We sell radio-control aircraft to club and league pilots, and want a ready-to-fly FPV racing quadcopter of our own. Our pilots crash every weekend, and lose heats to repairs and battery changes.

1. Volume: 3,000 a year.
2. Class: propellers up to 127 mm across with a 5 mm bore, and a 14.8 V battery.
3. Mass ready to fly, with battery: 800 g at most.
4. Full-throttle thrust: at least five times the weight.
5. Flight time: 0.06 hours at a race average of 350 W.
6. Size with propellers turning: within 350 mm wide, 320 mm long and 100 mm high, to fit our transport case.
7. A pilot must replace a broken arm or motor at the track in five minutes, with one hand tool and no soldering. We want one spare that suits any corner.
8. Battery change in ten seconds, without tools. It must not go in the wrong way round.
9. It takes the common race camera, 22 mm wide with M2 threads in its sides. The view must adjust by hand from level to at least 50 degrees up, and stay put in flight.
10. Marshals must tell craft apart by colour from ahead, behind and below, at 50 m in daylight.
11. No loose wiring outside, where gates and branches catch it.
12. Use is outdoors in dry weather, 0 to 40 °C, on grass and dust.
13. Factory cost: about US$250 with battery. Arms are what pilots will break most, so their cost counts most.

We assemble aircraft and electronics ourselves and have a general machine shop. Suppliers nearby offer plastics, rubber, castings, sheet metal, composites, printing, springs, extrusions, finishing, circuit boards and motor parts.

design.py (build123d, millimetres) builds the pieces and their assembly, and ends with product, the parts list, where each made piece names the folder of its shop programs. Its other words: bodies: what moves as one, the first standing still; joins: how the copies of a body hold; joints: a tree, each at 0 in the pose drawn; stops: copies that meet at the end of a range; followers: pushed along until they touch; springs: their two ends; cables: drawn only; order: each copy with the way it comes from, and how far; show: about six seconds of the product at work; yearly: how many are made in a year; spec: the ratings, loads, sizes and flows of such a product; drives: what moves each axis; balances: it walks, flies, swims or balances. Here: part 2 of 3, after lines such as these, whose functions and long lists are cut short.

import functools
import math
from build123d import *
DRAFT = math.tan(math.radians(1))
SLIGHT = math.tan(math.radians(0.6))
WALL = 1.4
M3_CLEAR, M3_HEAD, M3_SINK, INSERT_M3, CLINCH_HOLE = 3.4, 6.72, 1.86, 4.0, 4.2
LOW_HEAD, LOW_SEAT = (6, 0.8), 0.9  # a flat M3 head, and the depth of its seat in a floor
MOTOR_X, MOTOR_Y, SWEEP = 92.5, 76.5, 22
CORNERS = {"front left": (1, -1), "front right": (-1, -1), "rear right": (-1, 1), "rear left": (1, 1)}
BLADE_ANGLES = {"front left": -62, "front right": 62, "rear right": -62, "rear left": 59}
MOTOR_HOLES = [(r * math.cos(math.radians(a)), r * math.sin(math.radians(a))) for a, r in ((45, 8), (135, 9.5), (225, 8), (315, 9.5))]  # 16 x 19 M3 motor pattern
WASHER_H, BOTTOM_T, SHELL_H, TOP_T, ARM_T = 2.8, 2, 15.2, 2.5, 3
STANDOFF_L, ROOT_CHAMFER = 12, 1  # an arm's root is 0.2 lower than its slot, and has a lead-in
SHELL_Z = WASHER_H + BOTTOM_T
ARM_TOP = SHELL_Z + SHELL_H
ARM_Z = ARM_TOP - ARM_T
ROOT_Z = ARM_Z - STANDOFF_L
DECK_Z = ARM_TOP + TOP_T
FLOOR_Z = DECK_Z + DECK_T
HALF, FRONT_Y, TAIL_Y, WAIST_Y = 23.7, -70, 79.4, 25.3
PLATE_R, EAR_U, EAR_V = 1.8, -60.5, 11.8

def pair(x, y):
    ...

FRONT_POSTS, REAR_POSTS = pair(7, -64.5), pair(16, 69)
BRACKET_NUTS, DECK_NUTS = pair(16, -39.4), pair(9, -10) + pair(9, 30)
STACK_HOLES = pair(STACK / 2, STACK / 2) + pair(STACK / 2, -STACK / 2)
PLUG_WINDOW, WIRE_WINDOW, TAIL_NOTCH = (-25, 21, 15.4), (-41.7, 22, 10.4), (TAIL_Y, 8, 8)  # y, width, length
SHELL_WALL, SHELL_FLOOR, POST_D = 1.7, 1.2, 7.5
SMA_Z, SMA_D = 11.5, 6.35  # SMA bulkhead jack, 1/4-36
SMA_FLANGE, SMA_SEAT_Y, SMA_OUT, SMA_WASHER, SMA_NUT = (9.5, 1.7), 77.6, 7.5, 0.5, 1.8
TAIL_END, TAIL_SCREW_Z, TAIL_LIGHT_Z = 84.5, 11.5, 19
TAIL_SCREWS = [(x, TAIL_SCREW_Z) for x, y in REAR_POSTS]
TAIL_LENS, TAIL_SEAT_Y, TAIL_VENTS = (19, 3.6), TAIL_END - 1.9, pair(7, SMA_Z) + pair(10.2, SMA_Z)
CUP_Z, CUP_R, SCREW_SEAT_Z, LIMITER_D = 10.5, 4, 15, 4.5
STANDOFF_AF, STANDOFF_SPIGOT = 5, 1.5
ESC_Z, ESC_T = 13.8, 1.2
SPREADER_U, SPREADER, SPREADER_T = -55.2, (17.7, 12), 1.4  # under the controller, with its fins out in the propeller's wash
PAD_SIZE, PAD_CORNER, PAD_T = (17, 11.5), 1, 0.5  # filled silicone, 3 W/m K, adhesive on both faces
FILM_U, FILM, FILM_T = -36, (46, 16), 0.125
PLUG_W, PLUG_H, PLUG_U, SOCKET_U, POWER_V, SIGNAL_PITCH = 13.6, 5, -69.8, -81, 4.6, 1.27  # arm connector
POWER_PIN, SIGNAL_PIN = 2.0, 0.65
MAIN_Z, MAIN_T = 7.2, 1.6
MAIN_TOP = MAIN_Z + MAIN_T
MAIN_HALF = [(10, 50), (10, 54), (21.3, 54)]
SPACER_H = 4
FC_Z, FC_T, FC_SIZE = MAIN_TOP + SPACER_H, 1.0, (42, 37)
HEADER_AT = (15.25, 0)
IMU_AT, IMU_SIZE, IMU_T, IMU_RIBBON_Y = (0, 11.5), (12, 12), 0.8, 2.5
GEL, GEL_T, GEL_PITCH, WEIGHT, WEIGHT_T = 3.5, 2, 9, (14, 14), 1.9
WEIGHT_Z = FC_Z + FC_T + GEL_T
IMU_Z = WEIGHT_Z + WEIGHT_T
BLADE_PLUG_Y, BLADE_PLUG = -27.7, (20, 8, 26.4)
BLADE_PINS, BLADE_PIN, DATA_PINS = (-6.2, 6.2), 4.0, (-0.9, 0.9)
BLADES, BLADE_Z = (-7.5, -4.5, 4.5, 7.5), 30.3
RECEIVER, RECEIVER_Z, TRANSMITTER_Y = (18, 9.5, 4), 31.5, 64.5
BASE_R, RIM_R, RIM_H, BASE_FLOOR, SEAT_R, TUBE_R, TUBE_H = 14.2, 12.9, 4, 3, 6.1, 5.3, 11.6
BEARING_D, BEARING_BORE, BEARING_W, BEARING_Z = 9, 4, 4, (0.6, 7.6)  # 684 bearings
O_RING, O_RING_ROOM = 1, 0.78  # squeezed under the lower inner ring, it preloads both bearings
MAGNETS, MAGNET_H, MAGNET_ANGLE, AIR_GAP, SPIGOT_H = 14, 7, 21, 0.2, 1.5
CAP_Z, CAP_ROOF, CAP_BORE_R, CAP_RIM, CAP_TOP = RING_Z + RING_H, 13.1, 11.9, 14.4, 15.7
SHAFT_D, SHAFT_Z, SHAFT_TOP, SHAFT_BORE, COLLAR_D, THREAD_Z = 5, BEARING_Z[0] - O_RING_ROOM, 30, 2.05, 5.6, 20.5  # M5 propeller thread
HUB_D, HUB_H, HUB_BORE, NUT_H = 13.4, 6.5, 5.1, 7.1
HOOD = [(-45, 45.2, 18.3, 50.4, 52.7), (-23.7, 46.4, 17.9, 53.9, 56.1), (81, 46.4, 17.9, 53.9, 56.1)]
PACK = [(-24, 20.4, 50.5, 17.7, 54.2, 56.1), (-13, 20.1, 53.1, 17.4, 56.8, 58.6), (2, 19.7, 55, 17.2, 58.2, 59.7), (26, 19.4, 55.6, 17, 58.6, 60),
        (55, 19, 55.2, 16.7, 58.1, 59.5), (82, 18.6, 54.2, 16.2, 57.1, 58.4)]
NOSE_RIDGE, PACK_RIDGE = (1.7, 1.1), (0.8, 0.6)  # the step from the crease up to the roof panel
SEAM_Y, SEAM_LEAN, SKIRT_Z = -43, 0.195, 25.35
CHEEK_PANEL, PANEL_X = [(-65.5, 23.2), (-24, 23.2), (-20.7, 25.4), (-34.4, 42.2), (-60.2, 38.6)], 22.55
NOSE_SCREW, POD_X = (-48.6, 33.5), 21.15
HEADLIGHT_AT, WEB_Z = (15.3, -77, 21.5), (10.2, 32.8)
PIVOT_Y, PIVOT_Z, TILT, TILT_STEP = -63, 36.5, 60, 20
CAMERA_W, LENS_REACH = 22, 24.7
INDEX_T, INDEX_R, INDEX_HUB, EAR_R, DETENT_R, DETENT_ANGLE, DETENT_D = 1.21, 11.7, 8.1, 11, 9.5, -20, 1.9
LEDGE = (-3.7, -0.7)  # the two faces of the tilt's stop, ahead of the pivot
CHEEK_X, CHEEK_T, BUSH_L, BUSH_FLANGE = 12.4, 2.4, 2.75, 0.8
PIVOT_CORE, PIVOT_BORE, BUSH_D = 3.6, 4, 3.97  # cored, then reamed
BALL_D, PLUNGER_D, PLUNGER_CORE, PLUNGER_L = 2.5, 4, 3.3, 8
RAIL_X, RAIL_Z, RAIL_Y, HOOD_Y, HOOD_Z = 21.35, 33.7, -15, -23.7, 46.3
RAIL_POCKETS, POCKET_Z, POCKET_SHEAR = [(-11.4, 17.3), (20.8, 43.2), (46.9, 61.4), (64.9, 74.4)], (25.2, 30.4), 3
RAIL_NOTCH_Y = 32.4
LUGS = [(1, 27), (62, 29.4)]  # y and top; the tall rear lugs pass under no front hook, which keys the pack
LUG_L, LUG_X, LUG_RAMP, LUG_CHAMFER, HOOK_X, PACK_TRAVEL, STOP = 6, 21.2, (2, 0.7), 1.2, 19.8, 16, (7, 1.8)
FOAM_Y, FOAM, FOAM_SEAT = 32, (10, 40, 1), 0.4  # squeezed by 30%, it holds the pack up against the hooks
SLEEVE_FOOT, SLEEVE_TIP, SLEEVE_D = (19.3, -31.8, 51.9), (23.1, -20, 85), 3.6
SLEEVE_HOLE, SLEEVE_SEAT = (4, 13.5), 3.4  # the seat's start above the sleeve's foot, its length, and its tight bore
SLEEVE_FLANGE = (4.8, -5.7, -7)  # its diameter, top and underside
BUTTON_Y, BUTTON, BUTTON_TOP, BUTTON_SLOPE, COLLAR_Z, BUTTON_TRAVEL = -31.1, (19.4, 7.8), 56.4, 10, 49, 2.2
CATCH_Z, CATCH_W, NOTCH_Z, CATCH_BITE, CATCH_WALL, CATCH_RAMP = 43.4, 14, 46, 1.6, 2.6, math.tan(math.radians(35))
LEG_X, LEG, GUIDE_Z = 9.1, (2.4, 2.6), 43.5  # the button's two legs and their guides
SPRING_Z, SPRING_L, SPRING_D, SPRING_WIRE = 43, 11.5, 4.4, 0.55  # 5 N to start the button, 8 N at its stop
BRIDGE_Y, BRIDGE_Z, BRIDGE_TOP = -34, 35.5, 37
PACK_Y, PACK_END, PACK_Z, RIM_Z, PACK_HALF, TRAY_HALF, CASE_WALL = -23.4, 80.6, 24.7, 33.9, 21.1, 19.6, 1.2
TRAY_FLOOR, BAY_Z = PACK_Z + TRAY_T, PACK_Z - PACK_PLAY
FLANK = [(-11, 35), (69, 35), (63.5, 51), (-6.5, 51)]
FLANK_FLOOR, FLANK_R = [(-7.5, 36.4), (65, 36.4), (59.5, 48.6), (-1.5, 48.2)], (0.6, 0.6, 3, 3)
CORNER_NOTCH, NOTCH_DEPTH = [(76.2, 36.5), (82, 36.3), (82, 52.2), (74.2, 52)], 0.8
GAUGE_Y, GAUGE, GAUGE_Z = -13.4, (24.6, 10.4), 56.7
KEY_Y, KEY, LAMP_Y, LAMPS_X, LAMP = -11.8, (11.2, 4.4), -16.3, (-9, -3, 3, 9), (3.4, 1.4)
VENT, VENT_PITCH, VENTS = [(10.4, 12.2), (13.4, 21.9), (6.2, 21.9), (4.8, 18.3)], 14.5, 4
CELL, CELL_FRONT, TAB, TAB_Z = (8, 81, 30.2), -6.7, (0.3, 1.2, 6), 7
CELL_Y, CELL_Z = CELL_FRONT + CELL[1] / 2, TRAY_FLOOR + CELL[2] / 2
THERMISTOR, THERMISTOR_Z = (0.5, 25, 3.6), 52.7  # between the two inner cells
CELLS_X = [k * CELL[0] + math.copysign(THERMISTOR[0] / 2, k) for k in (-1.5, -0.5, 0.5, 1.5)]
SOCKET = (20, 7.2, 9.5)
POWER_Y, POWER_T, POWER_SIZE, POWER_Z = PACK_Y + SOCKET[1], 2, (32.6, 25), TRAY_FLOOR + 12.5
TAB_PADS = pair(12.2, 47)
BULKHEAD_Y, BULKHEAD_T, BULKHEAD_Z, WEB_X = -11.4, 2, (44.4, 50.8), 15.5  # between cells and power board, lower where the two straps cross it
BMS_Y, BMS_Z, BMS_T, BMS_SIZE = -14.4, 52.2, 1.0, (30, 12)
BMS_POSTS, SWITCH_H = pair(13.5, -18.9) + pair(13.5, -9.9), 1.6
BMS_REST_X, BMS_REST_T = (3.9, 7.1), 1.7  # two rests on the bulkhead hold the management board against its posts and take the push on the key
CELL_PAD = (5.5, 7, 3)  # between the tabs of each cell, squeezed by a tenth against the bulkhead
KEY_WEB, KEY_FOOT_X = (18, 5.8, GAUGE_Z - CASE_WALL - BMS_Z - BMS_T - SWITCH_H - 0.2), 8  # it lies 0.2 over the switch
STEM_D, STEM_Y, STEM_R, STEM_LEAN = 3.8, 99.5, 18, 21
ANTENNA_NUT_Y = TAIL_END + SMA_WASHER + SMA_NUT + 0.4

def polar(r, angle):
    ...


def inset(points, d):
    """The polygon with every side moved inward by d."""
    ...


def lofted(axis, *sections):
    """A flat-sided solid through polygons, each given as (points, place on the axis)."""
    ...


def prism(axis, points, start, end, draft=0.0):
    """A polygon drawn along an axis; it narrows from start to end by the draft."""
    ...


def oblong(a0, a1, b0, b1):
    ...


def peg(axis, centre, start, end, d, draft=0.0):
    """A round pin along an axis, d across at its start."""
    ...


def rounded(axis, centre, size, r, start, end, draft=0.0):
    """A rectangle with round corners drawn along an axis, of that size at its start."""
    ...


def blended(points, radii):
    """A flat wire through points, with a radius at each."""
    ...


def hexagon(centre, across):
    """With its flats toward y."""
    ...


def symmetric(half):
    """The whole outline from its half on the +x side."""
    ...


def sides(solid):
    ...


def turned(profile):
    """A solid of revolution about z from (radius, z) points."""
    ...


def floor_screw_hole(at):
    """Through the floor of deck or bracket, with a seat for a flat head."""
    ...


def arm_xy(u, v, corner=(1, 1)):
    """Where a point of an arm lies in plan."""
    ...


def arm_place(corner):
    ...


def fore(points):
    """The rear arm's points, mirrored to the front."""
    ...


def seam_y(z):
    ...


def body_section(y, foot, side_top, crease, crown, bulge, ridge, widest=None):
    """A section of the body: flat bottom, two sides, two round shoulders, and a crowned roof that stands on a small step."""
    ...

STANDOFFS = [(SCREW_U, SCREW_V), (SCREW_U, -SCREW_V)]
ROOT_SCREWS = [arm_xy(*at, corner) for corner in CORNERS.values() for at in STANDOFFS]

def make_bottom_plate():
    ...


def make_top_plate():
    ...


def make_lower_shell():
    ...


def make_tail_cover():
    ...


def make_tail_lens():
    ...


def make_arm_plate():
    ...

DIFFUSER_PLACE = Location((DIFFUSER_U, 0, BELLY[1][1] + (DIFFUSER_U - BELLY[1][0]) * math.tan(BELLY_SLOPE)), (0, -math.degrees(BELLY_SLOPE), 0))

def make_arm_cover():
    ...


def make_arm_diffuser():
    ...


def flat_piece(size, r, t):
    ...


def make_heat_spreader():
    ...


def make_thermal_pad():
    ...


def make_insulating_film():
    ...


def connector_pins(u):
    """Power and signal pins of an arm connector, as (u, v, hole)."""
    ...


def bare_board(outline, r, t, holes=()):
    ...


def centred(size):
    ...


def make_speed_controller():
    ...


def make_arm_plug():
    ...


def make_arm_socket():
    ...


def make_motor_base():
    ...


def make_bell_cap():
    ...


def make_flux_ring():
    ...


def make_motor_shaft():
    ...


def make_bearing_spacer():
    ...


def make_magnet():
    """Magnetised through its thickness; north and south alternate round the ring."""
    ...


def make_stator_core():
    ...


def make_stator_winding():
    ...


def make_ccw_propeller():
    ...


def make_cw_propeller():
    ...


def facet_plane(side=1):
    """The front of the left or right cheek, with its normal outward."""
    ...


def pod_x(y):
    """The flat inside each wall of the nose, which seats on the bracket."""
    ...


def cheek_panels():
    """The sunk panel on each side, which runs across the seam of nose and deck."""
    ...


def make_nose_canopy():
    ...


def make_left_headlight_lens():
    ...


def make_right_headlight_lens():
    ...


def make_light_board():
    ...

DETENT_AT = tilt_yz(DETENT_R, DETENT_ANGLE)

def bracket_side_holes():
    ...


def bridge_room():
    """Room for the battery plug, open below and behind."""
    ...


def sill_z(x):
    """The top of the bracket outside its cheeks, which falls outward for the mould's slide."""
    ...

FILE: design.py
def bracket_moulding():  # only its rim shows, under the nose
    rim = [(21.4, FRONT_Y + 0.1), (22.8, -64), (HALF - 0.1, -52), (HALF - 0.1, SEAM_Y - 0.2)]
    with BuildPart() as bracket:
        add(prism("Z", symmetric([*rim, (RAIL_X - 0.2, SEAM_Y - 0.2), (RAIL_X - 0.2, BRIDGE_Y - 0.6), (12.2, BRIDGE_Y), (12.2, HOOD_Y - 0.2)]), DECK_Z, FLOOR_Z))
        with BuildPart() as sill:
            add(prism("Z", [*rim, (CHEEK_X + 1, rim[-1][1]), (CHEEK_X + 1, rim[0][1])], FLOOR_Z, SKIRT_Z + 1))
            add(prism("Y", [(0, FLOOR_Z), (30, FLOOR_Z), (30, sill_z(30)), (0, sill_z(0))], -75, -40), mode=Mode.INTERSECT)
        mirror(sill.part, about=Plane.YZ)
        cheek = [(-68.5, FLOOR_Z - 1), (-45, FLOOR_Z - 1), (-45.2, 35.5), (-47, 37.5), (-60, 41.5), (-65.5, 41.5), (-68, 38.5)]
        lean = SLIGHT * (PIVOT_Z - FLOOR_Z)
        with BuildPart() as side:
            add(prism("X", cheek, CHEEK_X - 1, CHEEK_X + CHEEK_T, DRAFT))
            add(prism("Y", [(0, 0), (CHEEK_X - lean, FLOOR_Z), (CHEEK_X + lean, 2 * PIVOT_Z - FLOOR_Z), (0, 60)], -75, -40), mode=Mode.SUBTRACT)
            add(peg("X", DETENT_AT, CHEEK_X + 1, CHEEK_X + PLUNGER_L, 6.8, DRAFT))
            add(peg("X", NOSE_SCREW, CHEEK_X + 1, POD_X + 0.2, 6, DRAFT))
            add(prism("Z", [(pod_x(-60), -60), (30, -60), (30, -40), (pod_x(-40), -40)], 0, 60), mode=Mode.SUBTRACT)
        mirror(side.part, about=Plane.YZ)
        with BuildPart() as ledge:  # the index plate strikes it at both ends of the tilt
            add(prism("Z", oblong(CAMERA_W / 2 + 0.3, CHEEK_X + 1, *[PIVOT_Y + y for y in LEDGE]), FLOOR_Z, PIVOT_Z - INDEX_HUB + 0.3, SLIGHT))
            add(peg("X", (PIVOT_Y, PIVOT_Z), 0, POD_X, 2 * INDEX_HUB + 0.6), mode=Mode.SUBTRACT)
        mirror(ledge.part, about=Plane.YZ)
        add(prism("Z", oblong(-12.2, 12.2, BRIDGE_Y, HOOD_Y - 0.2), FLOOR_Z, BRIDGE_TOP, SLIGHT))
        with BuildPart() as guide:  # for a leg of the button, which bottoms on the bridge
            add(prism("Z", oblong(LEG_X - 1.4, 12, BUTTON_Y - 2.75, BUTTON_Y + 2.75), BRIDGE_TOP, GUIDE_Z, SLIGHT))
            add(prism("Z", oblong(0, LEG_X + LEG[0] / 2 + 0.3, BUTTON_Y - LEG[1] / 2 - 0.2, BUTTON_Y + LEG[1] / 2 + 0.2), BRIDGE_TOP, GUIDE_Z, -SLIGHT), mode=Mode.SUBTRACT)
        mirror(guide.part, about=Plane.YZ)
        add([peg("Z", (0, BUTTON_Y), BRIDGE_Z + 1, SPRING_Z, SPRING_D, SLIGHT), peg("Z", (0, BUTTON_Y), SPRING_Z, SPRING_Z + 4, 3, 2 * DRAFT)])
        add([bridge_room(), rounded("Z", (0, WIRE_WINDOW[0]), WIRE_WINDOW[1:], PLATE_R, DECK_Z, FLOOR_Z), *bracket_side_holes()], mode=Mode.SUBTRACT)
        for at in FRONT_POSTS + BRACKET_NUTS:
            add(floor_screw_hole(at), mode=Mode.SUBTRACT)
    return bracket.part


def make_camera_bracket():
    with BuildPart() as bracket:
        add(bracket_moulding())
        add(sides(peg("X", DETENT_AT, POD_X, CHEEK_X - 1, PLUNGER_D)), mode=Mode.SUBTRACT)  # tapped M4 for the ball plungers
        add(sides(peg("X", (PIVOT_Y, PIVOT_Z), POD_X, CHEEK_X - 1, PIVOT_BORE)), mode=Mode.SUBTRACT)
    return bracket.part


INDEX_HOLES = [(*polar(DETENT_R, DETENT_ANGLE + tilt), DETENT_D) for tilt in range(0, TILT + 1, TILT_STEP)] + [(0, 0, 2.2)]


def index_outline():
    with BuildSketch() as outline:
        Circle(INDEX_R)  # a fan with the detents, whose lower edge meets the ledge at full tilt
        Polygon((LEDGE[1], 0), (LEDGE[1], -20), (20, -20), polar(20, DETENT_ANGLE + 14), align=None, rotation=TILT, mode=Mode.INTERSECT)
        with BuildSketch():  # an ear that meets it with the camera level
            Circle(EAR_R)
            Polygon(*oblong(LEDGE[0] - 3, LEDGE[0], -20, 0), align=None, mode=Mode.INTERSECT)
        Circle(INDEX_HUB)
        fillet([v for v in outline.vertices() if math.hypot(v.X, v.Y) > INDEX_HUB - 0.1 and v.Y > 0], 1)
        for x, y, d in INDEX_HOLES:
            with Locations((x, y)):
                Circle(d / 2, mode=Mode.SUBTRACT)
    return outline.sketch


def make_index_plate():
    with BuildPart() as plate:
        extrude(index_outline(), INDEX_T, dir=(0, 0, 1))
    return plate.part


def bush_profile():
    return [(1.1, 0), (BUSH_D / 2 - 0.3, 0), (BUSH_D / 2, 0.3), (BUSH_D / 2, BUSH_L), (3, BUSH_L), (3, BUSH_L + BUSH_FLANGE), (1.1, BUSH_L + BUSH_FLANGE)]


def make_pivot_bush():
    with BuildPart() as bush:
        add(turned(bush_profile()))
    return bush.part


def make_camera():
    """A 22 mm camera with an M12 lens; the origin is its pivot."""
    with BuildPart() as camera:
        with Locations((0, 0.5, 0)):
            Box(CAMERA_W, 13, 20)
        fillet(camera.edges().filter_by(Axis.X), 3)
        barrel = [(0, 5), (6.7, 5), (6.7, 12.5), (6, 12.5), (6, 14), (6.9, 14), (6.9, 16), (6.4, 16), (6.4, 17.4), (6, 17.4), (6, 19), (7.1, 19.4), (7.1, LENS_REACH - 0.4), (6.7, LENS_REACH),
                  (5.2, LENS_REACH), (5, LENS_REACH - 0.5), (4.4, LENS_REACH - 0.5), (4, LENS_REACH - 1), (0, LENS_REACH - 1)]
        add(turned(barrel).rotate(Axis.X, 90))
        add(sides(peg("X", (0, 0), CAMERA_W / 2, CAMERA_W / 2 - 5, 2)), mode=Mode.SUBTRACT)
    return camera.part


def make_camera_glass():
    with BuildPart() as glass:
        with Locations((0, 0, -8)):
            Sphere(8.9)
        split(bisect_by=Plane.XY)
    return glass.part


def make_plunger_sleeve():
    with BuildPart() as sleeve:
        add(turned([(BALL_D / 2 + 0.03, 0), (PLUNGER_D / 2, 0), (PLUNGER_D / 2, PLUNGER_L), (0, PLUNGER_L), (0, 2.8), (BALL_D / 2 + 0.03, 2.8)]))
        with BuildSketch(Plane.XY.offset(PLUNGER_L)):
            RegularPolygon(1, 6, major_radius=False)
        extrude(amount=-2, mode=Mode.SUBTRACT)
    return sleeve.part


def make_plunger_ball():
    with BuildPart() as ball:
        Sphere(BALL_D / 2)
    return ball.part


# ---------------------------------------------------------------- deck and catch
def hood_body(t=0.0):
    """The deck's outside before the battery's bay is cut from it, or with t the room under the hood."""
    foot = RAIL_X + 0.15 + WALL - t if t else HALF
    rows = HOOD[:2] if t else HOOD
    return Solid.make_loft([body_section(y, (foot, DECK_Z - bool(t)), (foot - SLIGHT * (zs - DECK_Z), zs - t), (wc - 0.4 * t, zc - t), zt - t, 0.19, NOSE_RIDGE) for y, zs, wc, zc, zt in rows], ruled=True)


def sleeve_plane(side=1):
    foot, tip = [Vector(side * x, y, z) for x, y, z in (SLEEVE_FOOT, SLEEVE_TIP)]
    return Plane(foot, z_dir=tip - foot)


def hook_windows():
    """The mould's way to the underside of each hook."""
    windows = [prism("Z", oblong(HOOK_X - 0.3, RAIL_X + 0.15, y - LUG_L / 2 - 0.15, y + LUG_L / 2 + 0.8), DECK_Z, top, DRAFT) for y, top in LUGS]
    return [side for window in windows for side in sides(window)]


def button_hole():
    return rounded("Z", (0, BUTTON_Y), [s + 0.5 for s in BUTTON], 1.85, COLLAR_Z, BUTTON_TOP, SLIGHT)


def deck_profile():
    return [(SEAM_Y, DECK_Z), (TAIL_Y, DECK_Z), (TAIL_Y - 0.5, RAIL_Z), (RAIL_Y, RAIL_Z), (HOOD_Y, HOOD_Z), (HOOD_Y - 0.2, 60), (seam_y(60), 60)]


def deck_moulding():
    with BuildPart() as deck:
        add(hood_body())
        add(prism("X", deck_profile(), -30, 30), mode=Mode.INTERSECT)
        add(prism("Z", oblong(-RAIL_X, RAIL_X, HOOD_Y, 90), BAY_Z, HOOD_Z, -SLIGHT), mode=Mode.SUBTRACT)
        with BuildPart(mode=Mode.SUBTRACT):
            add(hood_body(WALL))
            add(rounded("Z", (0, BUTTON_Y), [s + 3 for s in BUTTON], 3, COLLAR_Z, 60, -DRAFT), mode=Mode.SUBTRACT)  # the button's collar
            add(sides(prism("Y", [(15.6, 50.2), (23, 45.5), (23, 60), (15.2, 60)], -37.3, -29.6)), mode=Mode.SUBTRACT)  # antenna seats
        add(sides(prism("Y", [(HALF + 0.2, RAIL_Z - 2.1), (HALF + 0.2, RAIL_Z + 0.2), (HALF - 1.9, RAIL_Z + 0.2)], RAIL_Y - 0.1, 90)), mode=Mode.SUBTRACT)
        bevels = [([(HALF + 0.3, y + 0.3), (HALF - size, y + 0.3), (HALF + 0.3, y - size)], z) for y, z, size in ((RAIL_Y + 0.6, RAIL_Z - 0.9, 2), (HOOD_Y, HOOD_Z, 0.9))]
        add(sides(lofted("Z", *bevels)), mode=Mode.SUBTRACT)
        for y, top in LUGS:  # a hook over each lug of the battery, with a sloping back, and a stop ahead that spares the connector
            hook = lambda inner: oblong(inner, RAIL_X + 0.8, y - LUG_L / 2 - 2.2, y + LUG_L / 2 + 0.5)
            add(sides(lofted("Z", (hook(HOOK_X), BAY_Z), (inset(hook(HOOK_X), 0.05), top + 1.2), (inset(hook(HOOK_X + 1), 0.07), top + 2.2))))
        stop = LUGS[0][0] + LUG_L / 2 + PACK_TRAVEL  # ends the pack's way out; a pack that is set down too far back rides over its ramp
        add(sides(prism("X", [(stop, BAY_Z), (stop + STOP[0], BAY_Z), (stop + 1, BAY_Z + STOP[1]), (stop, BAY_Z + STOP[1])], HOOK_X, RAIL_X + 0.8)))
        add([*hook_windows(), button_hole(), *cheek_panels()], mode=Mode.SUBTRACT)
        add(rounded("Z", (0, FOAM_Y), [s + 0.6 for s in FOAM[:2]], PAD_CORNER + 0.3, BAY_Z, BAY_Z - FOAM_SEAT, DRAFT), mode=Mode.SUBTRACT)
        add(prism("Z", oblong(-9.5, 9.5, HOOD_Y - 1, PACK_Y + 6), DECK_Z, FLOOR_Z), mode=Mode.SUBTRACT)
        for front, rear in RAIL_POCKETS:
            pocket = [(front, POCKET_Z[1]), (rear, POCKET_Z[1]), (rear + POCKET_SHEAR, POCKET_Z[0]), (front + POCKET_SHEAR, POCKET_Z[0])]
            add(sides(prism("X", pocket, HALF, PANEL_X + 0.1, 0.6)), mode=Mode.SUBTRACT)
        add([peg("Z", at, RAIL_Z + 0.1, RAIL_Z - 2.5, 3.2, DRAFT) for at in pair(RAIL_X - 0.3, RAIL_NOTCH_Y)], mode=Mode.SUBTRACT)
        for at in DECK_NUTS + REAR_POSTS:
            add(floor_screw_hole(at), mode=Mode.SUBTRACT)
    return deck.part


def make_deck():
    with BuildPart() as deck:
        add(deck_moulding())
        with Locations(*[sleeve_plane(side).offset(SLEEVE_HOLE[0]) for side in (1, -1)]):
            Cylinder(SLEEVE_SEAT / 2, SLEEVE_HOLE[1], align=(Align.CENTER, Align.CENTER, Align.MAX), mode=Mode.SUBTRACT)
    return deck.part


def make_battery_pad():
    return flat_piece(FOAM[:2], PAD_CORNER, FOAM[2])


def button_room():
    return rounded("Z", (0, BUTTON_Y), (BUTTON[0] - 4, BUTTON[1] - 2.6), 1, CATCH_Z, SPRING_Z + SPRING_L, SLIGHT)


def make_release_button():
    rear = BUTTON_Y + BUTTON[1] / 2
    catch, crest = PACK_Y + CATCH_WALL + 0.2, NOTCH_Z + CATCH_BITE
    with BuildPart() as button:
        with BuildSketch(Plane((0, BUTTON_Y, COLLAR_Z))):
            RectangleRounded(*BUTTON, 1.6)
        for drop, size, r in ((1.6, [s - 0.15 for s in BUTTON], 1.55), (0, (16.6, 6.4), 1)):
            with BuildSketch(Plane((0, BUTTON_Y, BUTTON_TOP - drop)).rotated((BUTTON_SLOPE, 0, 0))):
                RectangleRounded(*size, r)
        loft(ruled=True)
        add(rounded("Z", (0, BUTTON_Y), (BUTTON[0] + 2.4, BUTTON[1]), 1.6, COLLAR_Z - 1.2, COLLAR_Z))  # flange
        hook = [(rear - 1.25, COLLAR_Z - 1.2), (rear - 1.15, CATCH_Z), (catch + 2.3, CATCH_Z), (catch + 2.3, crest - 1.6 * CATCH_RAMP), (catch + 0.7, crest), (catch, crest),
                (catch, NOTCH_Z - 0.4), (rear + 0.8, NOTCH_Z - 0.4), (rear, COLLAR_Z - 1.2)]
        add(prism("X", hook, -CATCH_W / 2, CATCH_W / 2))
        add(sides(rounded("Z", (LEG_X, BUTTON_Y), LEG, 0.3, COLLAR_Z - 1.2, BRIDGE_TOP + BUTTON_TRAVEL, SLIGHT)))
        add(button_room(), mode=Mode.SUBTRACT)
    return button.part


def make_button_spring():
    with BuildPart() as spring:
        with BuildSketch():
            Circle(SPRING_D / 2)
            Circle(SPRING_D / 2 - SPRING_WIRE, mode=Mode.SUBTRACT)
        extrude(amount=SPRING_L)
    return spring.part


# ---------------------------------------------------------------- battery
def pack_plan(half, t=0.0, z=RIM_Z):
    """The battery in plan at a height: its front has draft, its rear leans forward between two cut corners."""
    front, rear = PACK_Y + t + DRAFT * (z - RIM_Z), PACK_END - t - 0.16 * (z - RIM_Z)
    return symmetric([(half, front), (half, rear - 2.4 - 0.5 * (half - PACK_HALF + t)), (PACK_HALF - 4.8 - 0.4 * t - 0.1 * (z - RIM_Z), rear)])


def gauge_pocket(t=0.0):
    """The recess for key and lights, or with t its underside, which keeps clear of the cells' front edges."""
    return rounded("Z", (0, GAUGE_Y), [s + t for s in GAUGE], 1.5 + t / 2, GAUGE_Z - t, GAUGE_Z + 4, -0.45)


@functools.cache
def pack_body(t=0.0):
    """The top case's outside, or with t its inside."""
    with BuildPart() as body:
        add(Solid.make_loft([body_section(y, (PACK_HALF - 2 * t, RIM_Z - 1), (18 - t if t else ws, zs + 0.3 * t), (wc - 0.8 * t, zc - 0.9 * t), zt - t, 0.02 if t else 0.08, PACK_RIDGE) for y, ws, zs, wc, zc, zt in PACK]))
        add(lofted("Z", *[(pack_plan(24, t, z), z) for z in (RIM_Z, 62)]), mode=Mode.INTERSECT)
        add(gauge_pocket(t), mode=Mode.SUBTRACT)
    return body.part


def pack_openings():
    """Vents, and the holes of the power key and the gauge lights."""
    vents = [prism("Z", [(x, y + k * VENT_PITCH) for x, y in inset(symmetric(VENT), -0.2)], 60.5, 56.3, 0.25) for k in range(VENTS)]
    lamps = [rounded("Z", (x, LAMP_Y), [s + 0.2 for s in LAMP], 0.6, GAUGE_Z + 0.2, GAUGE_Z - CASE_WALL) for x in LAMPS_X]
    return vents + lamps + [rounded("Z", (0, KEY_Y), [s + 0.3 for s in KEY], 1.35, GAUGE_Z + 0.2, GAUGE_Z - CASE_WALL)]


def pack_notches():
    """Ways for the socket and the catch in the front wall, and the ramp that presses the catch down."""
    ways = [prism("Z", oblong(-w / 2, w / 2, PACK_Y - 1, PACK_Y + 3), RIM_Z, top, DRAFT) for w, top in ((SOCKET[0] + 0.3, TRAY_FLOOR + SOCKET[2] + 0.1), (CATCH_W + 1.6, NOTCH_Z))]
    ramp = [(PACK_Y - 0.5, NOTCH_Z - 0.5), (PACK_Y + 1.9, NOTCH_Z - 0.5), (PACK_Y + 1.9, NOTCH_Z), (PACK_Y - 0.5, NOTCH_Z + 2.4 * CATCH_RAMP)]
    return ways + [prism("X", ramp, -CATCH_W / 2 - 0.55, CATCH_W / 2 + 0.55)]


def make_battery_top_case():
    flank = lambda z: PACK_HALF - 0.3 - 0.185 * (z - 35)
    wall = lambda z: PACK_HALF - 0.115 * (z - RIM_Z + 1)
    with BuildPart() as case:
        add(pack_body())
        with BuildPart(mode=Mode.SUBTRACT):
            add(pack_body(CASE_WALL))
            add([peg("Z", at, BMS_Z + BMS_T, 61, 2.2, -DRAFT) for at in BMS_POSTS], mode=Mode.SUBTRACT)
            add(prism("Z", oblong(-20, 20, PACK_Y - 1, PACK_Y + CATCH_WALL), NOTCH_Z - 2, 60, -SLIGHT), mode=Mode.SUBTRACT)  # a thicker wall for the catch
            add(sides(prism("Z", oblong(WEB_X - 0.2, 20, POWER_Y - 1.5, POWER_Y - 0.2), BULKHEAD_Z[0], 60, -SLIGHT)), mode=Mode.SUBTRACT)  # they back the power board's upper corners
        rims = [blended([(flank(z) + out, y, z) for y, z in points], FLANK_R) for points, out in ((FLANK_FLOOR, 0), (inset(FLANK, -0.7), 2.9))]
        add(sides(Solid.make_loft(rims, ruled=True)), mode=Mode.SUBTRACT)
        rims = [Wire.make_polygon([(wall(z) + out, y, z) for y, z in points]) for points, out in ((CORNER_NOTCH, -NOTCH_DEPTH), (inset(CORNER_NOTCH, -0.4), 1))]
        add(sides(Solid.make_loft(rims, ruled=True)), mode=Mode.SUBTRACT)
        add(pack_openings() + pack_notches(), mode=Mode.SUBTRACT)
    return case.part


def lug_chamfers():
    """They lead the pack in between the rails."""
    corner = [(LUG_X - LUG_CHAMFER, PACK_Z), (LUG_X + 1, PACK_Z), (LUG_X + 1, PACK_Z + LUG_CHAMFER), (LUG_X, PACK_Z + LUG_CHAMFER)]
    return [side for y, top in LUGS for side in sides(prism("Y", corner, y - LUG_L / 2 - 1, y + LUG_L / 2 + 1))]


def make_battery_lower_case():
    outer = symmetric([(TRAY_HALF, PACK_Y), (TRAY_HALF, PACK_END - 1.7), (16.3, PACK_END)])
    inner = symmetric([(17.3, PACK_Y + CASE_WALL), (17.3, PACK_END - 3.3), (15.8, PACK_END - 2.5)])
    rear, board, back = CELL_FRONT + CELL[1], POWER_Y + POWER_T + 0.05, BULKHEAD_Y + BULKHEAD_T
    with BuildPart() as case:
        add(prism("Z", outer, PACK_Z, RIM_Z, SLIGHT))
        tongue = symmetric([(18.4, PACK_Y + 5), (18.4, PACK_END - 3), (16, PACK_END - 1.5)])  # locates the top case for welding
        add(prism("Z", tongue, RIM_Z, RIM_Z + 1.2, DRAFT))
        with BuildPart(mode=Mode.SUBTRACT):
            add(prism("Z", inner, TRAY_FLOOR, RIM_Z + 2, -SLIGHT))
            ribs = [oblong(13, 19, POWER_Y - 1.6, POWER_Y - 0.1), *[oblong(x - 0.6, x + 0.6, rear, PACK_END) for x in CELLS_X[2:]]]
            add([rib for outline in ribs for rib in sides(prism("Z", outline, PACK_Z, RIM_Z, SLIGHT))], mode=Mode.SUBTRACT)
        channel = symmetric([(WEB_X, BULKHEAD_Y), (WEB_X, board), (17.4, board), (17.4, back)])  # the bulkhead, with a web to each edge of the power board
        add(prism("Z", channel, TRAY_FLOOR, BULKHEAD_Z[0], SLIGHT))
        add(prism("Z", oblong(-9.2, 9.2, BULKHEAD_Y, back), TRAY_FLOOR, BULKHEAD_Z[1], SLIGHT))
        add(sides(prism("Z", oblong(*BMS_REST_X, back - BMS_REST_T, back), TRAY_FLOOR, BMS_Z, SLIGHT)))
        for y, top in LUGS:
            front, (ramp, drop) = y - LUG_L / 2, LUG_RAMP
            add(sides(prism("X", [(front, PACK_Z), (front + LUG_L, PACK_Z), (front + LUG_L, top), (front + ramp, top), (front, top - drop)], 18.5, LUG_X)))
        add(lug_chamfers(), mode=Mode.SUBTRACT)
        add(prism("Z", oblong(-SOCKET[0] / 2 - 0.1, SOCKET[0] / 2 + 0.1, PACK_Y - 1, PACK_Y + 2), TRAY_FLOOR, RIM_Z + 2, -DRAFT), mode=Mode.SUBTRACT)
    return case.part


def make_power_key():
    under = GAUGE_Z - CASE_WALL
    with BuildPart() as key:
        add(rounded("Z", (0, KEY_Y), KEY_WEB[:2], 0.8, under - KEY_WEB[2], under))  # a web that flexes between two feet, held between case and board
        add(sides(rounded("Z", (KEY_FOOT_X, KEY_Y), (2, KEY_WEB[1]), 0.8, under - KEY_WEB[2], BMS_Z + BMS_T, DRAFT)))
        add(rounded("Z", (0, KEY_Y), KEY, 1.2, under, GAUGE_Z + 0.3, DRAFT))
    return key.part


def make_light_guide():
    under = GAUGE_Z - CASE_WALL
    with BuildPart() as guide:
        add(rounded("Z", (0, LAMP_Y - 0.2), (23, 2.6), 0.8, under - 1.1, under))
        add([rounded("Z", (x, LAMP_Y), LAMP, 0.5, under, GAUGE_Z + 0.1, DRAFT) for x in LAMPS_X])
    return guide.part


def make_cell():
    with BuildPart() as cell:
        Box(*CELL)
        fillet(cell.edges().filter_by(Axis.Y), 1.5)
        with Locations(*[(0, -(CELL[1] + TAB[1]) / 2, z) for z in (-TAB_Z, TAB_Z)]):
            Box(*TAB)
    return cell.part


def make_thermistor():
    with BuildPart() as thermistor:
        Box(*THERMISTOR)
    return thermistor.part


def make_cell_pad():
    return flat_piece(CELL_PAD[:2], PAD_CORNER, CELL_PAD[2])

def make_gel_pad():
    return flat_piece((GEL, GEL), PAD_CORNER / 2, GEL_T)


def make_sensor_weight():
    return flat_piece(WEIGHT, PAD_CORNER, WEIGHT_T)


def blade_pins(y):
    return [(x, y, BLADE_PIN) for x in BLADE_PINS] + [(x, y, SIGNAL_PIN) for x in DATA_PINS]


def blades(side=0.0, play=0.0):
    """The blades, or with room beside and round them their slots, whose sprung contacts press on the blades' faces only."""
    sizes = [(x, 1, 6, 5.5) for x in BLADES] + [(x, 0.5, 3, 4) for x in DATA_PINS]
    return [prism("Y", oblong(x - t / 2 - side, x + t / 2 + side, BLADE_Z - h / 2 - play, BLADE_Z + h / 2 + play), BLADE_PLUG_Y, PACK_Y + reach + play) for x, t, h, reach in sizes]


def make_battery_plug():
    with BuildPart() as plug:
        add(rounded("Z", (0, BLADE_PLUG_Y), BLADE_PLUG[:2], 1.5, MAIN_TOP, MAIN_TOP + BLADE_PLUG[2]))
        add(blades())
        add([peg("Z", (x, y), MAIN_TOP, MAIN_Z - 0.4, d - 0.15) for x, y, d in blade_pins(BLADE_PLUG_Y)])
    return plug.part


def make_battery_socket():
    with BuildPart() as socket:
        add(prism("Y", oblong(-SOCKET[0] / 2, SOCKET[0] / 2, TRAY_FLOOR, TRAY_FLOOR + SOCKET[2]), PACK_Y, POWER_Y))
        add(prism("Y", oblong(-SOCKET[0] / 2 - 1.5, SOCKET[0] / 2 + 1.5, TRAY_FLOOR, TRAY_FLOOR + SOCKET[2]), PACK_Y + 1.4, PACK_Y + 3))
        add(blades(0.02, 0.5), mode=Mode.SUBTRACT)
        add([peg("Y", (x, z), POWER_Y, POWER_Y + POWER_T + 0.4, d - 0.15) for x, z, d in blade_pins(BLADE_Z)])
    return socket.part


def make_battery_power_board():
    return bare_board(centred(POWER_SIZE), 1, POWER_T, blade_pins(BLADE_Z - POWER_Z) + [(x, z - POWER_Z, BLADE_PIN) for x, z in TAB_PADS])


def make_battery_management_board():
    return bare_board(centred(BMS_SIZE), 1, BMS_T)


# ---------------------------------------------------------------- boards and radios in the body
MAIN_OUTLINE = symmetric(fore(MAIN_HALF)[::-1] + MAIN_HALF[::-1])


def make_main_board():
    sockets = [(*arm_xy(u, v, corner), d) for corner in CORNERS.values() for u, v, d in connector_pins(SOCKET_U)]
    return bare_board(MAIN_OUTLINE, 1, MAIN_T, sockets + blade_pins(BLADE_PLUG_Y) + [(x, y, 3.2) for x, y in STACK_HOLES])


def make_flight_controller():
    return bare_board(centred(FC_SIZE), 3, FC_T, [(x, y, 3.2) for x, y in STACK_HOLES])


def make_sensor_board():
    return bare_board(centred(IMU_SIZE), 1, IMU_T)


def header_pins(grow=0.0):
    return [peg("Z", (i * 0.635, (k - 3) * 1.27), 1.5, SPACER_H - 0.5 + grow, 0.4 + grow) for i in (-1, 1) for k in range(7)]


def make_stack_header():
    with BuildPart() as header:
        add(prism("Z", centred((3.4, 8.9)), 0, 1.5))
        add(header_pins())
    return header.part


def make_stack_socket():
    with BuildPart() as socket:
        add(prism("Z", centred((3.2, 9.3)), 1.6, SPACER_H))
        add(header_pins(0.06), mode=Mode.SUBTRACT)
    return socket.part


def make_receiver():
    with BuildPart() as receiver:
        *size, high = RECEIVER
        add(rounded("Z", (0, 0), size, 1, 0, high / 2))
        add(rounded("Z", (0, -0.5), (12, 7), 0.5, high / 2, high))
    return receiver.part


def make_video_transmitter():
    floor = SHELL_Z + SHELL_FLOOR
    with BuildPart() as transmitter:
        across, thick = SMA_FLANGE
        add(rounded("Z", (0, TRANSMITTER_Y), (23, 20), 1, floor, floor + 2))
        add(rounded("Z", (0, TRANSMITTER_Y - 2), (19, 13), 0.5, floor + 2, floor + 5))
        add(prism("Z", oblong(-3.5, 3.5, TRANSMITTER_Y + 5.5, SMA_SEAT_Y - thick), floor + 2, SMA_Z + 3.5))
        add(rounded("Y", (0, SMA_Z), (across, across), 0.3, SMA_SEAT_Y - thick, SMA_SEAT_Y))
        add(peg("Y", (0, SMA_Z), SMA_SEAT_Y, TAIL_END + SMA_OUT, SMA_D))
    return transmitter.part


def make_receiver_antenna():
    length, (across, top, under) = math.dist(SLEEVE_FOOT, SLEEVE_TIP), SLEEVE_FLANGE
    with BuildPart() as antenna:
        add(turned([(0, under), (across / 2, under), (across / 2, top), (SLEEVE_D / 2, top), (SLEEVE_D / 2, length - 6), (1.05, length - 0.2), (0.8, length), (0, length)]))
    return antenna.part


def make_video_antenna():
    bend = lambda a: (STEM_Y + polar(STEM_R, a)[0], SMA_Z + STEM_R + polar(STEM_R, a)[1])
    head = Plane((0, *bend(-STEM_LEAN)), x_dir=(1, 0, 0), z_dir=(0, *polar(1, 90 - STEM_LEAN)))
    with BuildPart() as antenna:
        with BuildLine(Plane.YZ) as stem:
            Line((TAIL_END + 10, SMA_Z), bend(-90))
            ThreePointArc(bend(-90), bend(-55), bend(-STEM_LEAN))
            Line(bend(-STEM_LEAN), tuple(head.offset(12).origin)[1:])
        with BuildSketch(Plane((0, TAIL_END + 10, SMA_Z), z_dir=(0, 1, 0))):
            Circle(STEM_D / 2)
        sweep(path=stem.wire())
        with BuildSketch(Plane((0, ANTENNA_NUT_Y, SMA_Z), z_dir=(0, 1, 0))):  # SMA nut, 8 across flats
            RegularPolygon(4, 6, major_radius=False)
        extrude(amount=8)
        add(peg("Y", (0, SMA_Z), ANTENNA_NUT_Y, TAIL_END + SMA_OUT, SMA_D), mode=Mode.SUBTRACT)
        add(turned([(0, 11), (3.4, 11), (3.4, 19), (4.2, 21), (6, 22), (0, 22)]).moved(head.location))
        for rise, size, r in ((21.2, 26, 8.5), (24, 29.5, 9.5), (25, 29.5, 9.5), (34.2, 22.5, 7), (35.3, 20, 6)):
            with BuildSketch(head.offset(rise)):
                RectangleRounded(size, size, r)
        loft(ruled=True)
    return antenna.part


# ---------------------------------------------------------------- standard parts
def screw(profile, key, depth):
    """A screw from its outline, with a hexagon socket in its head."""
    top = max(z for r, z in profile)
    with BuildPart() as body:
        add(turned(profile))
        with BuildSketch(Plane.XY.offset(top)):
            RegularPolygon(key / 2, 6, major_radius=False)
        extrude(amount=-depth, mode=Mode.SUBTRACT)
    return body.part


def shank(d, length):
    return [(0, -length), (0.4 * d, -length), (d / 2, 0.1 * d - length)]


def make_countersunk_screw(length):
    return screw([*shank(3, length), (1.5, -M3_SINK), (M3_HEAD / 2, 0), (0, 0)], 2, 1.1)


def make_button_screw(d, length):
    r, h = {3: (2.85, 1.65), 2.5: (2.35, 1.4)}[d]
    return screw([*shank(d, length), (d / 2, 0), (r, 0), (r, 0.15 * h), (0.9 * r, 0.4 * h), (0.45 * r, h), (0, h)], d - 1, 0.6 * h)


def make_low_screw(length):
    across, high = LOW_HEAD
    return screw([*shank(3, length), (1.5, 0), (across / 2, 0), (across / 2, high), (0, high)], 2, 1.3)


def make_cap_screw():
    return screw([*shank(2, 8), (1, 0), (1.9, 0), (1.9, 1.8), (1.75, 2), (0, 2)], 1.5, 1.1)


def make_tail_screw():
    return screw([(0, -9.5), (0.2, -9.5), (1.1, -7.8), (1.1, 0), (2.1, 0), (2.1, 1), (1.4, 1.8), (0, 1.8)], 1.5, 1)


def make_tube(outside, bore, bottom, top):
    with BuildPart() as tube:
        add(turned([(bore / 2, bottom), (outside / 2, bottom), (outside / 2, top), (bore / 2, top)]))
    return tube.part


def make_bearing_ring(outside, bore):
    with BuildPart() as ring:
        add(make_tube(outside, bore, 0, BEARING_W))
        chamfer(ring.edges().filter_by(GeomType.CIRCLE), 0.15)
    return ring.part


def make_cone_washer():
    with BuildPart() as washer:
        add(turned([(1.6, 0), (4.5, 0), (4.5, 0.5), (M3_HEAD / 2 + 0.15, WASHER_H), (M3_HEAD / 2, WASHER_H), (1.6, WASHER_H - M3_SINK + 0.1)]))
    return washer.part


def make_nose_washer():
    with BuildPart() as washer:
        add(turned([(1.1, 0), (4.4, 0), (4.4, 0.4), (2.7, 2.6), (2.05, 2.6), (2.05, 1.2), (1.1, 1.2)]))
    return washer.part


def make_press_nut():
    with BuildPart() as nut:
        add(turned([(1.5, -0.9), (CLINCH_HOLE / 2, -0.9), (CLINCH_HOLE / 2, 0), (3.15, 0), (3.15, 1.5), (1.5, 1.5)]))
    return nut.part


def make_standoff():
    with BuildPart() as standoff:
        add(prism("Z", hexagon((0, 0), STANDOFF_AF), 0, STANDOFF_L))
        add(peg("Z", (0, 0), STANDOFF_L, STANDOFF_L + STANDOFF_SPIGOT, CLINCH_HOLE))
        Hole(1.5)
    return standoff.part


def make_jack_nut():
    with BuildPart() as nut:
        add(prism("Z", hexagon((0, 0), 8), 0, SMA_NUT))
        Hole(SMA_D / 2)
    return nut.part


def make_o_ring():
    with BuildPart() as ring:
        Torus((BEARING_BORE + O_RING) / 2, O_RING / 2)
    return ring.part


def make_stack_nut():
    with BuildPart() as nut:
        with BuildSketch():
            RegularPolygon(2.75, 6, major_radius=False)
            Circle(1.5, mode=Mode.SUBTRACT)
        extrude(amount=2.4)
        add(turned([(1.5, 2.4), (2.6, 2.4), (2.2, 4), (1.5, 4)]))
    return nut.part


def make_propeller_nut():
    with BuildPart() as nut:
        with BuildSketch():
            RegularPolygon(4, 6, major_radius=False)
        extrude(amount=4.7)
        add(turned([(0, 0), (5.9, 0), (5.9, 1), (3.8, 2), (3.8, NUT_H - 0.5), (3.4, NUT_H), (2.8, NUT_H), (2.8, NUT_H - 0.4), (0, NUT_H - 0.4)]))
        Hole(SHAFT_D / 2)
    return nut.part


ARMS = [arm_place(corner) for corner in CORNERS.values()]
MOTORS = [arm * Pos(0, 0, ARM_TOP) for arm in ARMS]
ROTORS = [Location((x * MOTOR_X, y * MOTOR_Y, ARM_TOP), (0, 0, BLADE_ANGLES[name])) for name, (x, y) in CORNERS.items()]
FLIP = Rot(180, 0, 0)
INDEX_X = CAMERA_W / 2 + INDEX_T
BALL_X = INDEX_X + math.sqrt(BALL_D ** 2 - DETENT_D ** 2) / 2
RECEIVER_PLACE = Location((0, BRIDGE_Y + SLIGHT * (RECEIVER_Z - FLOOR_Z), RECEIVER_Z), (90 - math.degrees(math.atan(SLIGHT)), 0, 0))
GELS = [(IMU_AT[0] + i * GEL_PITCH / 2, IMU_AT[1] + j * GEL_PITCH / 2) for i in (-1, 1) for j in (-1, 1)]


def outward(x, at):
    """Two places on the left and the right side, with z pointing away from the middle."""
    return [Location((s * x, *at), (0, s * 90, 0)) for s in (1, -1)]


if __name__ == "__main__":
    arm_plate, arm_cover, diffuser, controller = make_arm_plate(), make_arm_cover(), make_arm_diffuser(), make_speed_controller()
    spreader, thermal_pad, arm_plug, arm_socket = make_heat_spreader(), make_thermal_pad(), make_arm_plug(), make_arm_socket()
    base, cap, ring, shaft, magnet = make_motor_base(), make_bell_cap(), make_flux_ring(), make_motor_shaft(), make_magnet()
    core, winding, cw, ccw, propeller_nut = make_stator_core(), make_stator_winding(), make_cw_propeller(), make_ccw_propeller(), make_propeller_nut()
    outer_ring, inner_ring = make_bearing_ring(BEARING_D, 6.6), make_bearing_ring(5.6, BEARING_BORE)
    shaft_washer, shaft_screw, motor_screw = make_tube(6, 2.7, 0, 0.5), make_button_screw(2.5, 5), make_button_screw(3, 8)
    sunk = {length: make_countersunk_screw(length) for length in (10, 14)}
    short_screw, stack_screw, deck_screw, post_screw = make_button_screw(3, 6), make_button_screw(3, 16), make_low_screw(6), make_low_screw(8)
    limiter, film = make_tube(LIMITER_D, 3.2, SCREW_SEAT_Z, ARM_Z), make_insulating_film()
    cone_washer, nose_washer, cap_screw, tail_screw = make_cone_washer(), make_nose_washer(), make_cap_screw(), make_tail_screw()
    standoff, spacer, o_ring, bearing_spacer = make_standoff(), make_tube(5.5, 3.2, 0, SPACER_H), make_o_ring(), make_bearing_spacer()
    insert, small_insert, press_nut, stack_nut = make_tube(INSERT_M3, 3, -4, 0), make_tube(3, 2, -4, 0), make_press_nut(), make_stack_nut()
    light, index, bush, sleeve, ball = make_light_board(), make_index_plate(), make_pivot_bush(), make_plunger_sleeve(), make_plunger_ball()
    antenna, cell, cell_pad, gel_pad = make_receiver_antenna(), make_cell(), make_cell_pad(), make_gel_pad()
    assembly = Compound(children=[
        Pos(0, 0, WASHER_H) * make_bottom_plate(),  # Bottom plate-1
        Pos(0, 0, ARM_TOP) * make_top_plate(),  # Top plate-1
        Pos() * make_lower_shell(),  # Lower shell-1
        Pos() * make_deck(),  # Deck-1
        Pos() * make_nose_canopy(),  # Nose canopy-1
        Pos() * make_camera_bracket(),  # Camera bracket-1
        Pos() * make_tail_cover(),  # Tail cover-1
        Location((0, TAIL_END, TAIL_LIGHT_Z), (-90, 0, 0)) * make_tail_lens(),  # Tail lens-1
        facet_plane(1).location * make_left_headlight_lens(),  # Left headlight lens-1
        facet_plane(-1).location * make_right_headlight_lens(),  # Right headlight lens-1
        *[Location((s * HEADLIGHT_AT[0], *HEADLIGHT_AT[1:]), (90, 0, 90)) * light for s in (1, -1)],  # Light board
        Location((0, TAIL_Y + 0.4, TAIL_LIGHT_Z), (-90, 0, 0)) * light,  # Light board-3
        *[Pos(*at, ARM_TOP) * insert for at in FRONT_POSTS + REAR_POSTS],  # Insert
        *[Pos(*at, SHELL_Z) * FLIP * insert for at in FRONT_POSTS + REAR_POSTS],  # Insert
        *[Pos(*at, ARM_TOP) * FLIP * press_nut for at in BRACKET_NUTS + DECK_NUTS],  # Press nut
        *[Pos(*at, WASHER_H) * FLIP * short_screw for at in FRONT_POSTS + REAR_POSTS],  # Short screw
        *[Pos(*at, FLOOR_Z - LOW_SEAT) * deck_screw for at in BRACKET_NUTS + DECK_NUTS],  # Deck screw
        *[Pos(*at, FLOOR_Z - LOW_SEAT) * post_screw for at in FRONT_POSTS + REAR_POSTS],  # Post screw
        *[Location((x, TAIL_SEAT_Y, z), (-90, 0, 0)) * tail_screw for x, z in TAIL_SCREWS],  # Tail screw
        *[place * small_insert for place in outward(POD_X - 0.05, NOSE_SCREW)],  # Nose insert
        *[place * nose_washer for place in outward(PANEL_X, NOSE_SCREW)],  # Nose washer
        *[place * cap_screw for place in outward(PANEL_X + 1.2, NOSE_SCREW)],  # Cap screw
        Pos(0, PIVOT_Y, PIVOT_Z) * make_camera(),  # Camera-1
        Location((0, PIVOT_Y - LENS_REACH + 1, PIVOT_Z), (90, 0, 0)) * make_camera_glass(),  # Camera glass-1
        *[Plane.YZ.offset(x).location * Pos(PIVOT_Y, PIVOT_Z) * index for x in (CAMERA_W / 2, -INDEX_X)],  # Index plate
        *[place * bush for place in outward(INDEX_X, (PIVOT_Y, PIVOT_Z))],  # Pivot bush
        *[place * cap_screw for place in outward(INDEX_X + BUSH_L + BUSH_FLANGE, (PIVOT_Y, PIVOT_Z))],  # Cap screw
        *[place * sleeve for place in outward(CHEEK_X + 0.05, DETENT_AT)],  # Plunger sleeve
        *[place * ball for place in outward(BALL_X, DETENT_AT)],  # Plunger ball
        Pos() * make_release_button(),  # Release button-1
        Pos(0, BUTTON_Y, SPRING_Z) * make_button_spring(),  # Button spring-1
        Pos(0, 0, MAIN_Z) * make_main_board(),  # Main board-1
        Pos() * make_battery_plug(),  # Battery plug-1
        *[arm * arm_socket for arm in ARMS],  # Arm socket
        Pos(*HEADER_AT, MAIN_TOP) * make_stack_header(),  # Stack header-1
        Pos(*HEADER_AT, MAIN_TOP) * make_stack_socket(),  # Stack socket-1
        Pos(0, 0, FC_Z) * make_flight_controller(),  # Flight controller-1
        *[Pos(*at, FC_Z + FC_T) * gel_pad for at in GELS],  # Gel pad
        Pos(*IMU_AT, WEIGHT_Z) * make_sensor_weight(),  # Sensor weight-1
        Pos(*IMU_AT, IMU_Z) * make_sensor_board(),  # Inertial sensor board-1
        *[Pos(*at, WASHER_H) * FLIP * stack_screw for at in STACK_HOLES],  # Stack screw
        *[Pos(*at, MAIN_TOP) * spacer for at in STACK_HOLES],  # Stack spacer
        *[Pos(*at, FC_Z + FC_T) * stack_nut for at in STACK_HOLES],  # Stack nut
        RECEIVER_PLACE * make_receiver(),  # Radio receiver-1
        *[sleeve_plane(side).location * antenna for side in (1, -1)],  # Receiver antenna
        Pos() * make_video_transmitter(),  # Video transmitter-1
        Location((0, TAIL_END, SMA_Z), (-90, 0, 0)) * make_tube(10, SMA_D + 0.15, 0, SMA_WASHER),  # Jack washer-1
        Location((0, TAIL_END + SMA_WASHER, SMA_Z), (-90, 0, 0)) * make_jack_nut(),  # Jack nut-1
        Pos() * make_video_antenna(),  # Video antenna-1
        Pos(0, FOAM_Y, BAY_Z - FOAM_SEAT) * make_battery_pad(),  # Battery pad-1
        Pos() * make_battery_top_case(),  # Battery top case-1
        Pos() * make_battery_lower_case(),  # Battery lower case-1
        *[Pos(x, CELL_Y, CELL_Z) * cell for x in CELLS_X],  # Cell
        Pos() * make_battery_socket(),  # Battery socket-1
        Location((0, POWER_Y + POWER_T, POWER_Z), (90, 0, 0)) * make_battery_power_board(),  # Battery power board-1
        Pos(0, BMS_Y, BMS_Z) * make_battery_management_board(),  # Battery management board-1
        *[Location((x, CELL_FRONT, CELL_Z), (90, 0, 0)) * cell_pad for x in CELLS_X],  # Cell pad
        Pos(0, CELL_FRONT + THERMISTOR[1] / 2, THERMISTOR_Z) * make_thermistor(),  # Thermistor-1
        Pos() * make_power_key(),  # Power key-1
        Pos() * make_light_guide(),  # Light guide-1
        *[arm * Pos(0, 0, ARM_Z) * arm_plate for arm in ARMS],  # Arm plate
        *[arm * arm_cover for arm in ARMS],  # Arm cover
        *[arm * DIFFUSER_PLACE * diffuser for arm in ARMS],  # Arm diffuser
        *[arm * Pos(0, 0, ESC_Z) * controller for arm in ARMS],  # Speed controller
        *[arm * arm_plug for arm in ARMS],  # Arm plug
        *[arm * Location((SPREADER_U, 0, ESC_Z - PAD_T), (90, 0, 0)) * spreader for arm in ARMS],  # Heat spreader
        *[arm * Pos(SPREADER_U + SPREADER[0] / 2, 0, ESC_Z - PAD_T) * thermal_pad for arm in ARMS],  # Thermal pad
        *[arm * Pos(FILM_U, 0, ARM_Z - FILM_T) * film for arm in ARMS],  # Insulating film
        *[arm * Pos(*at) * limiter for arm in ARMS for at in MOTOR_HOLES],  # Limiter
        *[arm * Pos(*at, ROOT_Z) * standoff for arm in ARMS for at in STANDOFFS],  # Standoff
        *[Pos(*at, DECK_Z) * cone_washer for at in ROOT_SCREWS],  # Cone washer
        *[Pos(*at, WASHER_H) * FLIP * cone_washer for at in ROOT_SCREWS],  # Cone washer
        *[Pos(*at, DECK_Z + WASHER_H) * sunk[14] for at in ROOT_SCREWS],  # Upper root screw
        *[Pos(*at, 0) * FLIP * sunk[10] for at in ROOT_SCREWS],  # Lower root screw
        *[arm * Pos(*at, SCREW_SEAT_Z) * FLIP * motor_screw for arm in ARMS for at in MOTOR_HOLES],  # Motor screw
        *[motor * base for motor in MOTORS],  # Motor base
        *[motor * core for motor in MOTORS],  # Stator core
        *[motor * winding for motor in MOTORS],  # Stator winding
        *[motor * Pos(0, 0, z) * outer_ring for motor in MOTORS for z in BEARING_Z],  # Bearing outer ring
        *[motor * Pos(0, 0, z) * inner_ring for motor in MOTORS for z in BEARING_Z],  # Bearing inner ring
        *[motor * Pos(0, 0, BEARING_Z[0] + BEARING_W) * bearing_spacer for motor in MOTORS],  # Bearing spacer
        *[rotor * shaft for rotor in ROTORS],  # Motor shaft
        *[rotor * cap for rotor in ROTORS],  # Bell cap
        *[rotor * ring for rotor in ROTORS],  # Flux ring
        *[rotor * Rot(0, 0, 360 * k / MAGNETS) * magnet for rotor in ROTORS for k in range(MAGNETS)],  # Rotor magnet
        *[rotor * Pos(0, 0, SHAFT_Z + O_RING_ROOM / 2) * o_ring for rotor in ROTORS],  # Preload ring
        *[rotor * Pos(0, 0, SHAFT_Z - 0.5) * shaft_washer for rotor in ROTORS],  # Shaft washer
        *[rotor * Pos(0, 0, SHAFT_Z - 0.5) * FLIP * shaft_screw for rotor in ROTORS],  # Shaft screw
        *[rotor * Pos(0, 0, CAP_TOP) * cw for rotor in ROTORS[0::2]],  # CW propeller
        *[rotor * Pos(0, 0, CAP_TOP) * ccw for rotor in ROTORS[1::2]],  # CCW propeller
        *[rotor * Pos(0, 0, CAP_TOP + HUB_H) * propeller_nut for rotor in ROTORS],  # Propeller nut
    ])


# ---------------------------------------------------------------- product
def copies(name, first, last):
    return [f"{name}-{k}" for k in range(first, last + 1)]


def of_arm(name, arm, each=1):
    """The copies of a piece that belong to arm 0, 1, 2 or 3."""
    return copies(name, arm * each + 1, (arm + 1) * each)


def made(name, material, finish, **more):
    return {name: {"folder": name.lower().replace(" ", "_"), "material": material, "finish": finish, **more}}


def bought(name, what, finish=None, **more):
    return {name: {"bought": what, **({"finish": finish} if finish else {}), **more}}


def thread(d, pitch, start, end, male=False):
    return {"male": male, "d": d, "pitch": pitch, "from": list(start), "to": list(end)}


def put(names, way=(0, 0, 1), travel=30):
    return {"put": [names] if isinstance(names, str) else names, "from": list(way), "travel": travel}


def lead(d, finish, *points, body="frame"):
    """A cable on one body, through (place, direction) points."""
    return {"d": d, "finish": finish, "through": [[body, list(at), list(way)] for at, way in points]}


def on_arm(arm, at, way):
    return tuple((arm * Pos(*at)).position), tuple((arm * Pos(*way)).position - arm.position)


UP, DOWN, AHEAD, ASTERN, LEFT, RIGHT = (0, 0, 1), (0, 0, -1), (0, -1, 0), (0, 1, 0), (1, 0, 0), (-1, 0, 0)
SHELL, CARBON, BLACK, MILKY = "#3c3c3e plastic", "#303032 plastic", "#242426 plastic", "#f2f2f2 plastic"
LAMINATE = "phenolic laminate"
STATOR, PLUNGER, CAMERA = "wound 2206 brushless motor stator, 12 slots, 2300 KV, 500 W", "threaded ball plunger M4 x 8, hexagon socket, ball 2.5, stroke 0.8, 5 to 10 N", "FPV camera 22 mm in an aluminium case, 5 V 0.8 W, M12 lens"

# The screws named by a standard carry a dry nylon locking patch, as liquid thread lock would craze the PC; the bearings are shielded
# The press nuts are the knurled kind that broaches into laminate, with the sizes of a clinch nut
PIECES = {
    **made("Bottom plate", LAMINATE, CARBON), **made("Top plate", LAMINATE, CARBON), **made("Arm plate", LAMINATE, CARBON),
    **made("Lower shell", "PC", SHELL), **made("Deck", "PC", SHELL), **made("Nose canopy", "PC", SHELL), **made("Tail cover", "PC", SHELL),
    **made("Camera bracket", "PC", SHELL, threads=[thread(PLUNGER_D, 0.7, (s * CHEEK_X, *DETENT_AT), (s * (CHEEK_X + PLUNGER_L), *DETENT_AT)) for s in (1, -1)]),
    **made("Arm cover", "PC", SHELL), **made("Release button", "PA6", SHELL),
    **made("Battery top case", "PC", SHELL), **made("Battery lower case", "PC", SHELL), **made("Power key", "silicone", SHELL),
    **made("Left headlight lens", "PC", MILKY), **made("Right headlight lens", "PC", MILKY), **made("Tail lens", "PC", MILKY), **made("Arm diffuser", "PC", MILKY),
    **made("Light guide", "PC", "#b4e6f0 plastic"), **made("CW propeller", "PC", BLACK), **made("CCW propeller", "PC", BLACK),
    **made("Motor base", "aluminium 6061-T6", "aluminium", threads=[thread(3, 0.5, (*at, 0), (*at, BASE_FLOOR)) for at in MOTOR_HOLES]),
    **made("Bell cap", "aluminium 6061-T6", "#2c2c2e anodised"), **made("Flux ring", "free-cutting steel 11SMnPb30", "blackened steel"),
    **made("Motor shaft", "titanium grade 2", "stainless steel", threads=[thread(5, 0.8, (0, 0, SHAFT_TOP), (0, 0, THREAD_Z), True), thread(2.5, 0.45, (0, 0, SHAFT_Z), (0, 0, SHAFT_Z + 6))]),
    **made("Pivot bush", "brass C360", "brass"), **made("Bearing spacer", "brass C360", "brass"),
    **made("Index plate", "stainless steel 304", "stainless steel"), **made("Button spring", "stainless steel 304", "stainless steel"),
    **made("Heat spreader", "aluminium 6063-T6", "#2c2c2e anodised"), **made("Thermal pad", "silicone", "grey rubber"), **made("Gel pad", "silicone", "#7aa0c8 plastic"), **made("Cell pad", "silicone", "black rubber"),
    **made("Insulating film", "PET", "clear"), **made("Battery pad", "foam", "black rubber"), **made("Sensor weight", "brass C260", "brass"),
    **{k: v for name in ("Main board", "Flight controller", "Inertial sensor board", "Speed controller", "Light board", "Battery power board", "Battery management board")
       for k, v in made(name, "FR4", "green plastic").items()},
    **bought("Stator core", STATOR, "#3f6f4a paint", material="steel", grams=7.3), **bought("Stator winding", STATOR, "copper", material="copper", grams=5),
    **bought("Rotor magnet", "N52SH neodymium arc magnet 7 x 4.4 x 1.7", "nickel", material="steel", grams=0.39),
    **bought("Bearing outer ring", "BEARING 684"), **bought("Bearing inner ring", "BEARING 684"), **bought("Preload ring", "ORING 4x1", "black rubber"),
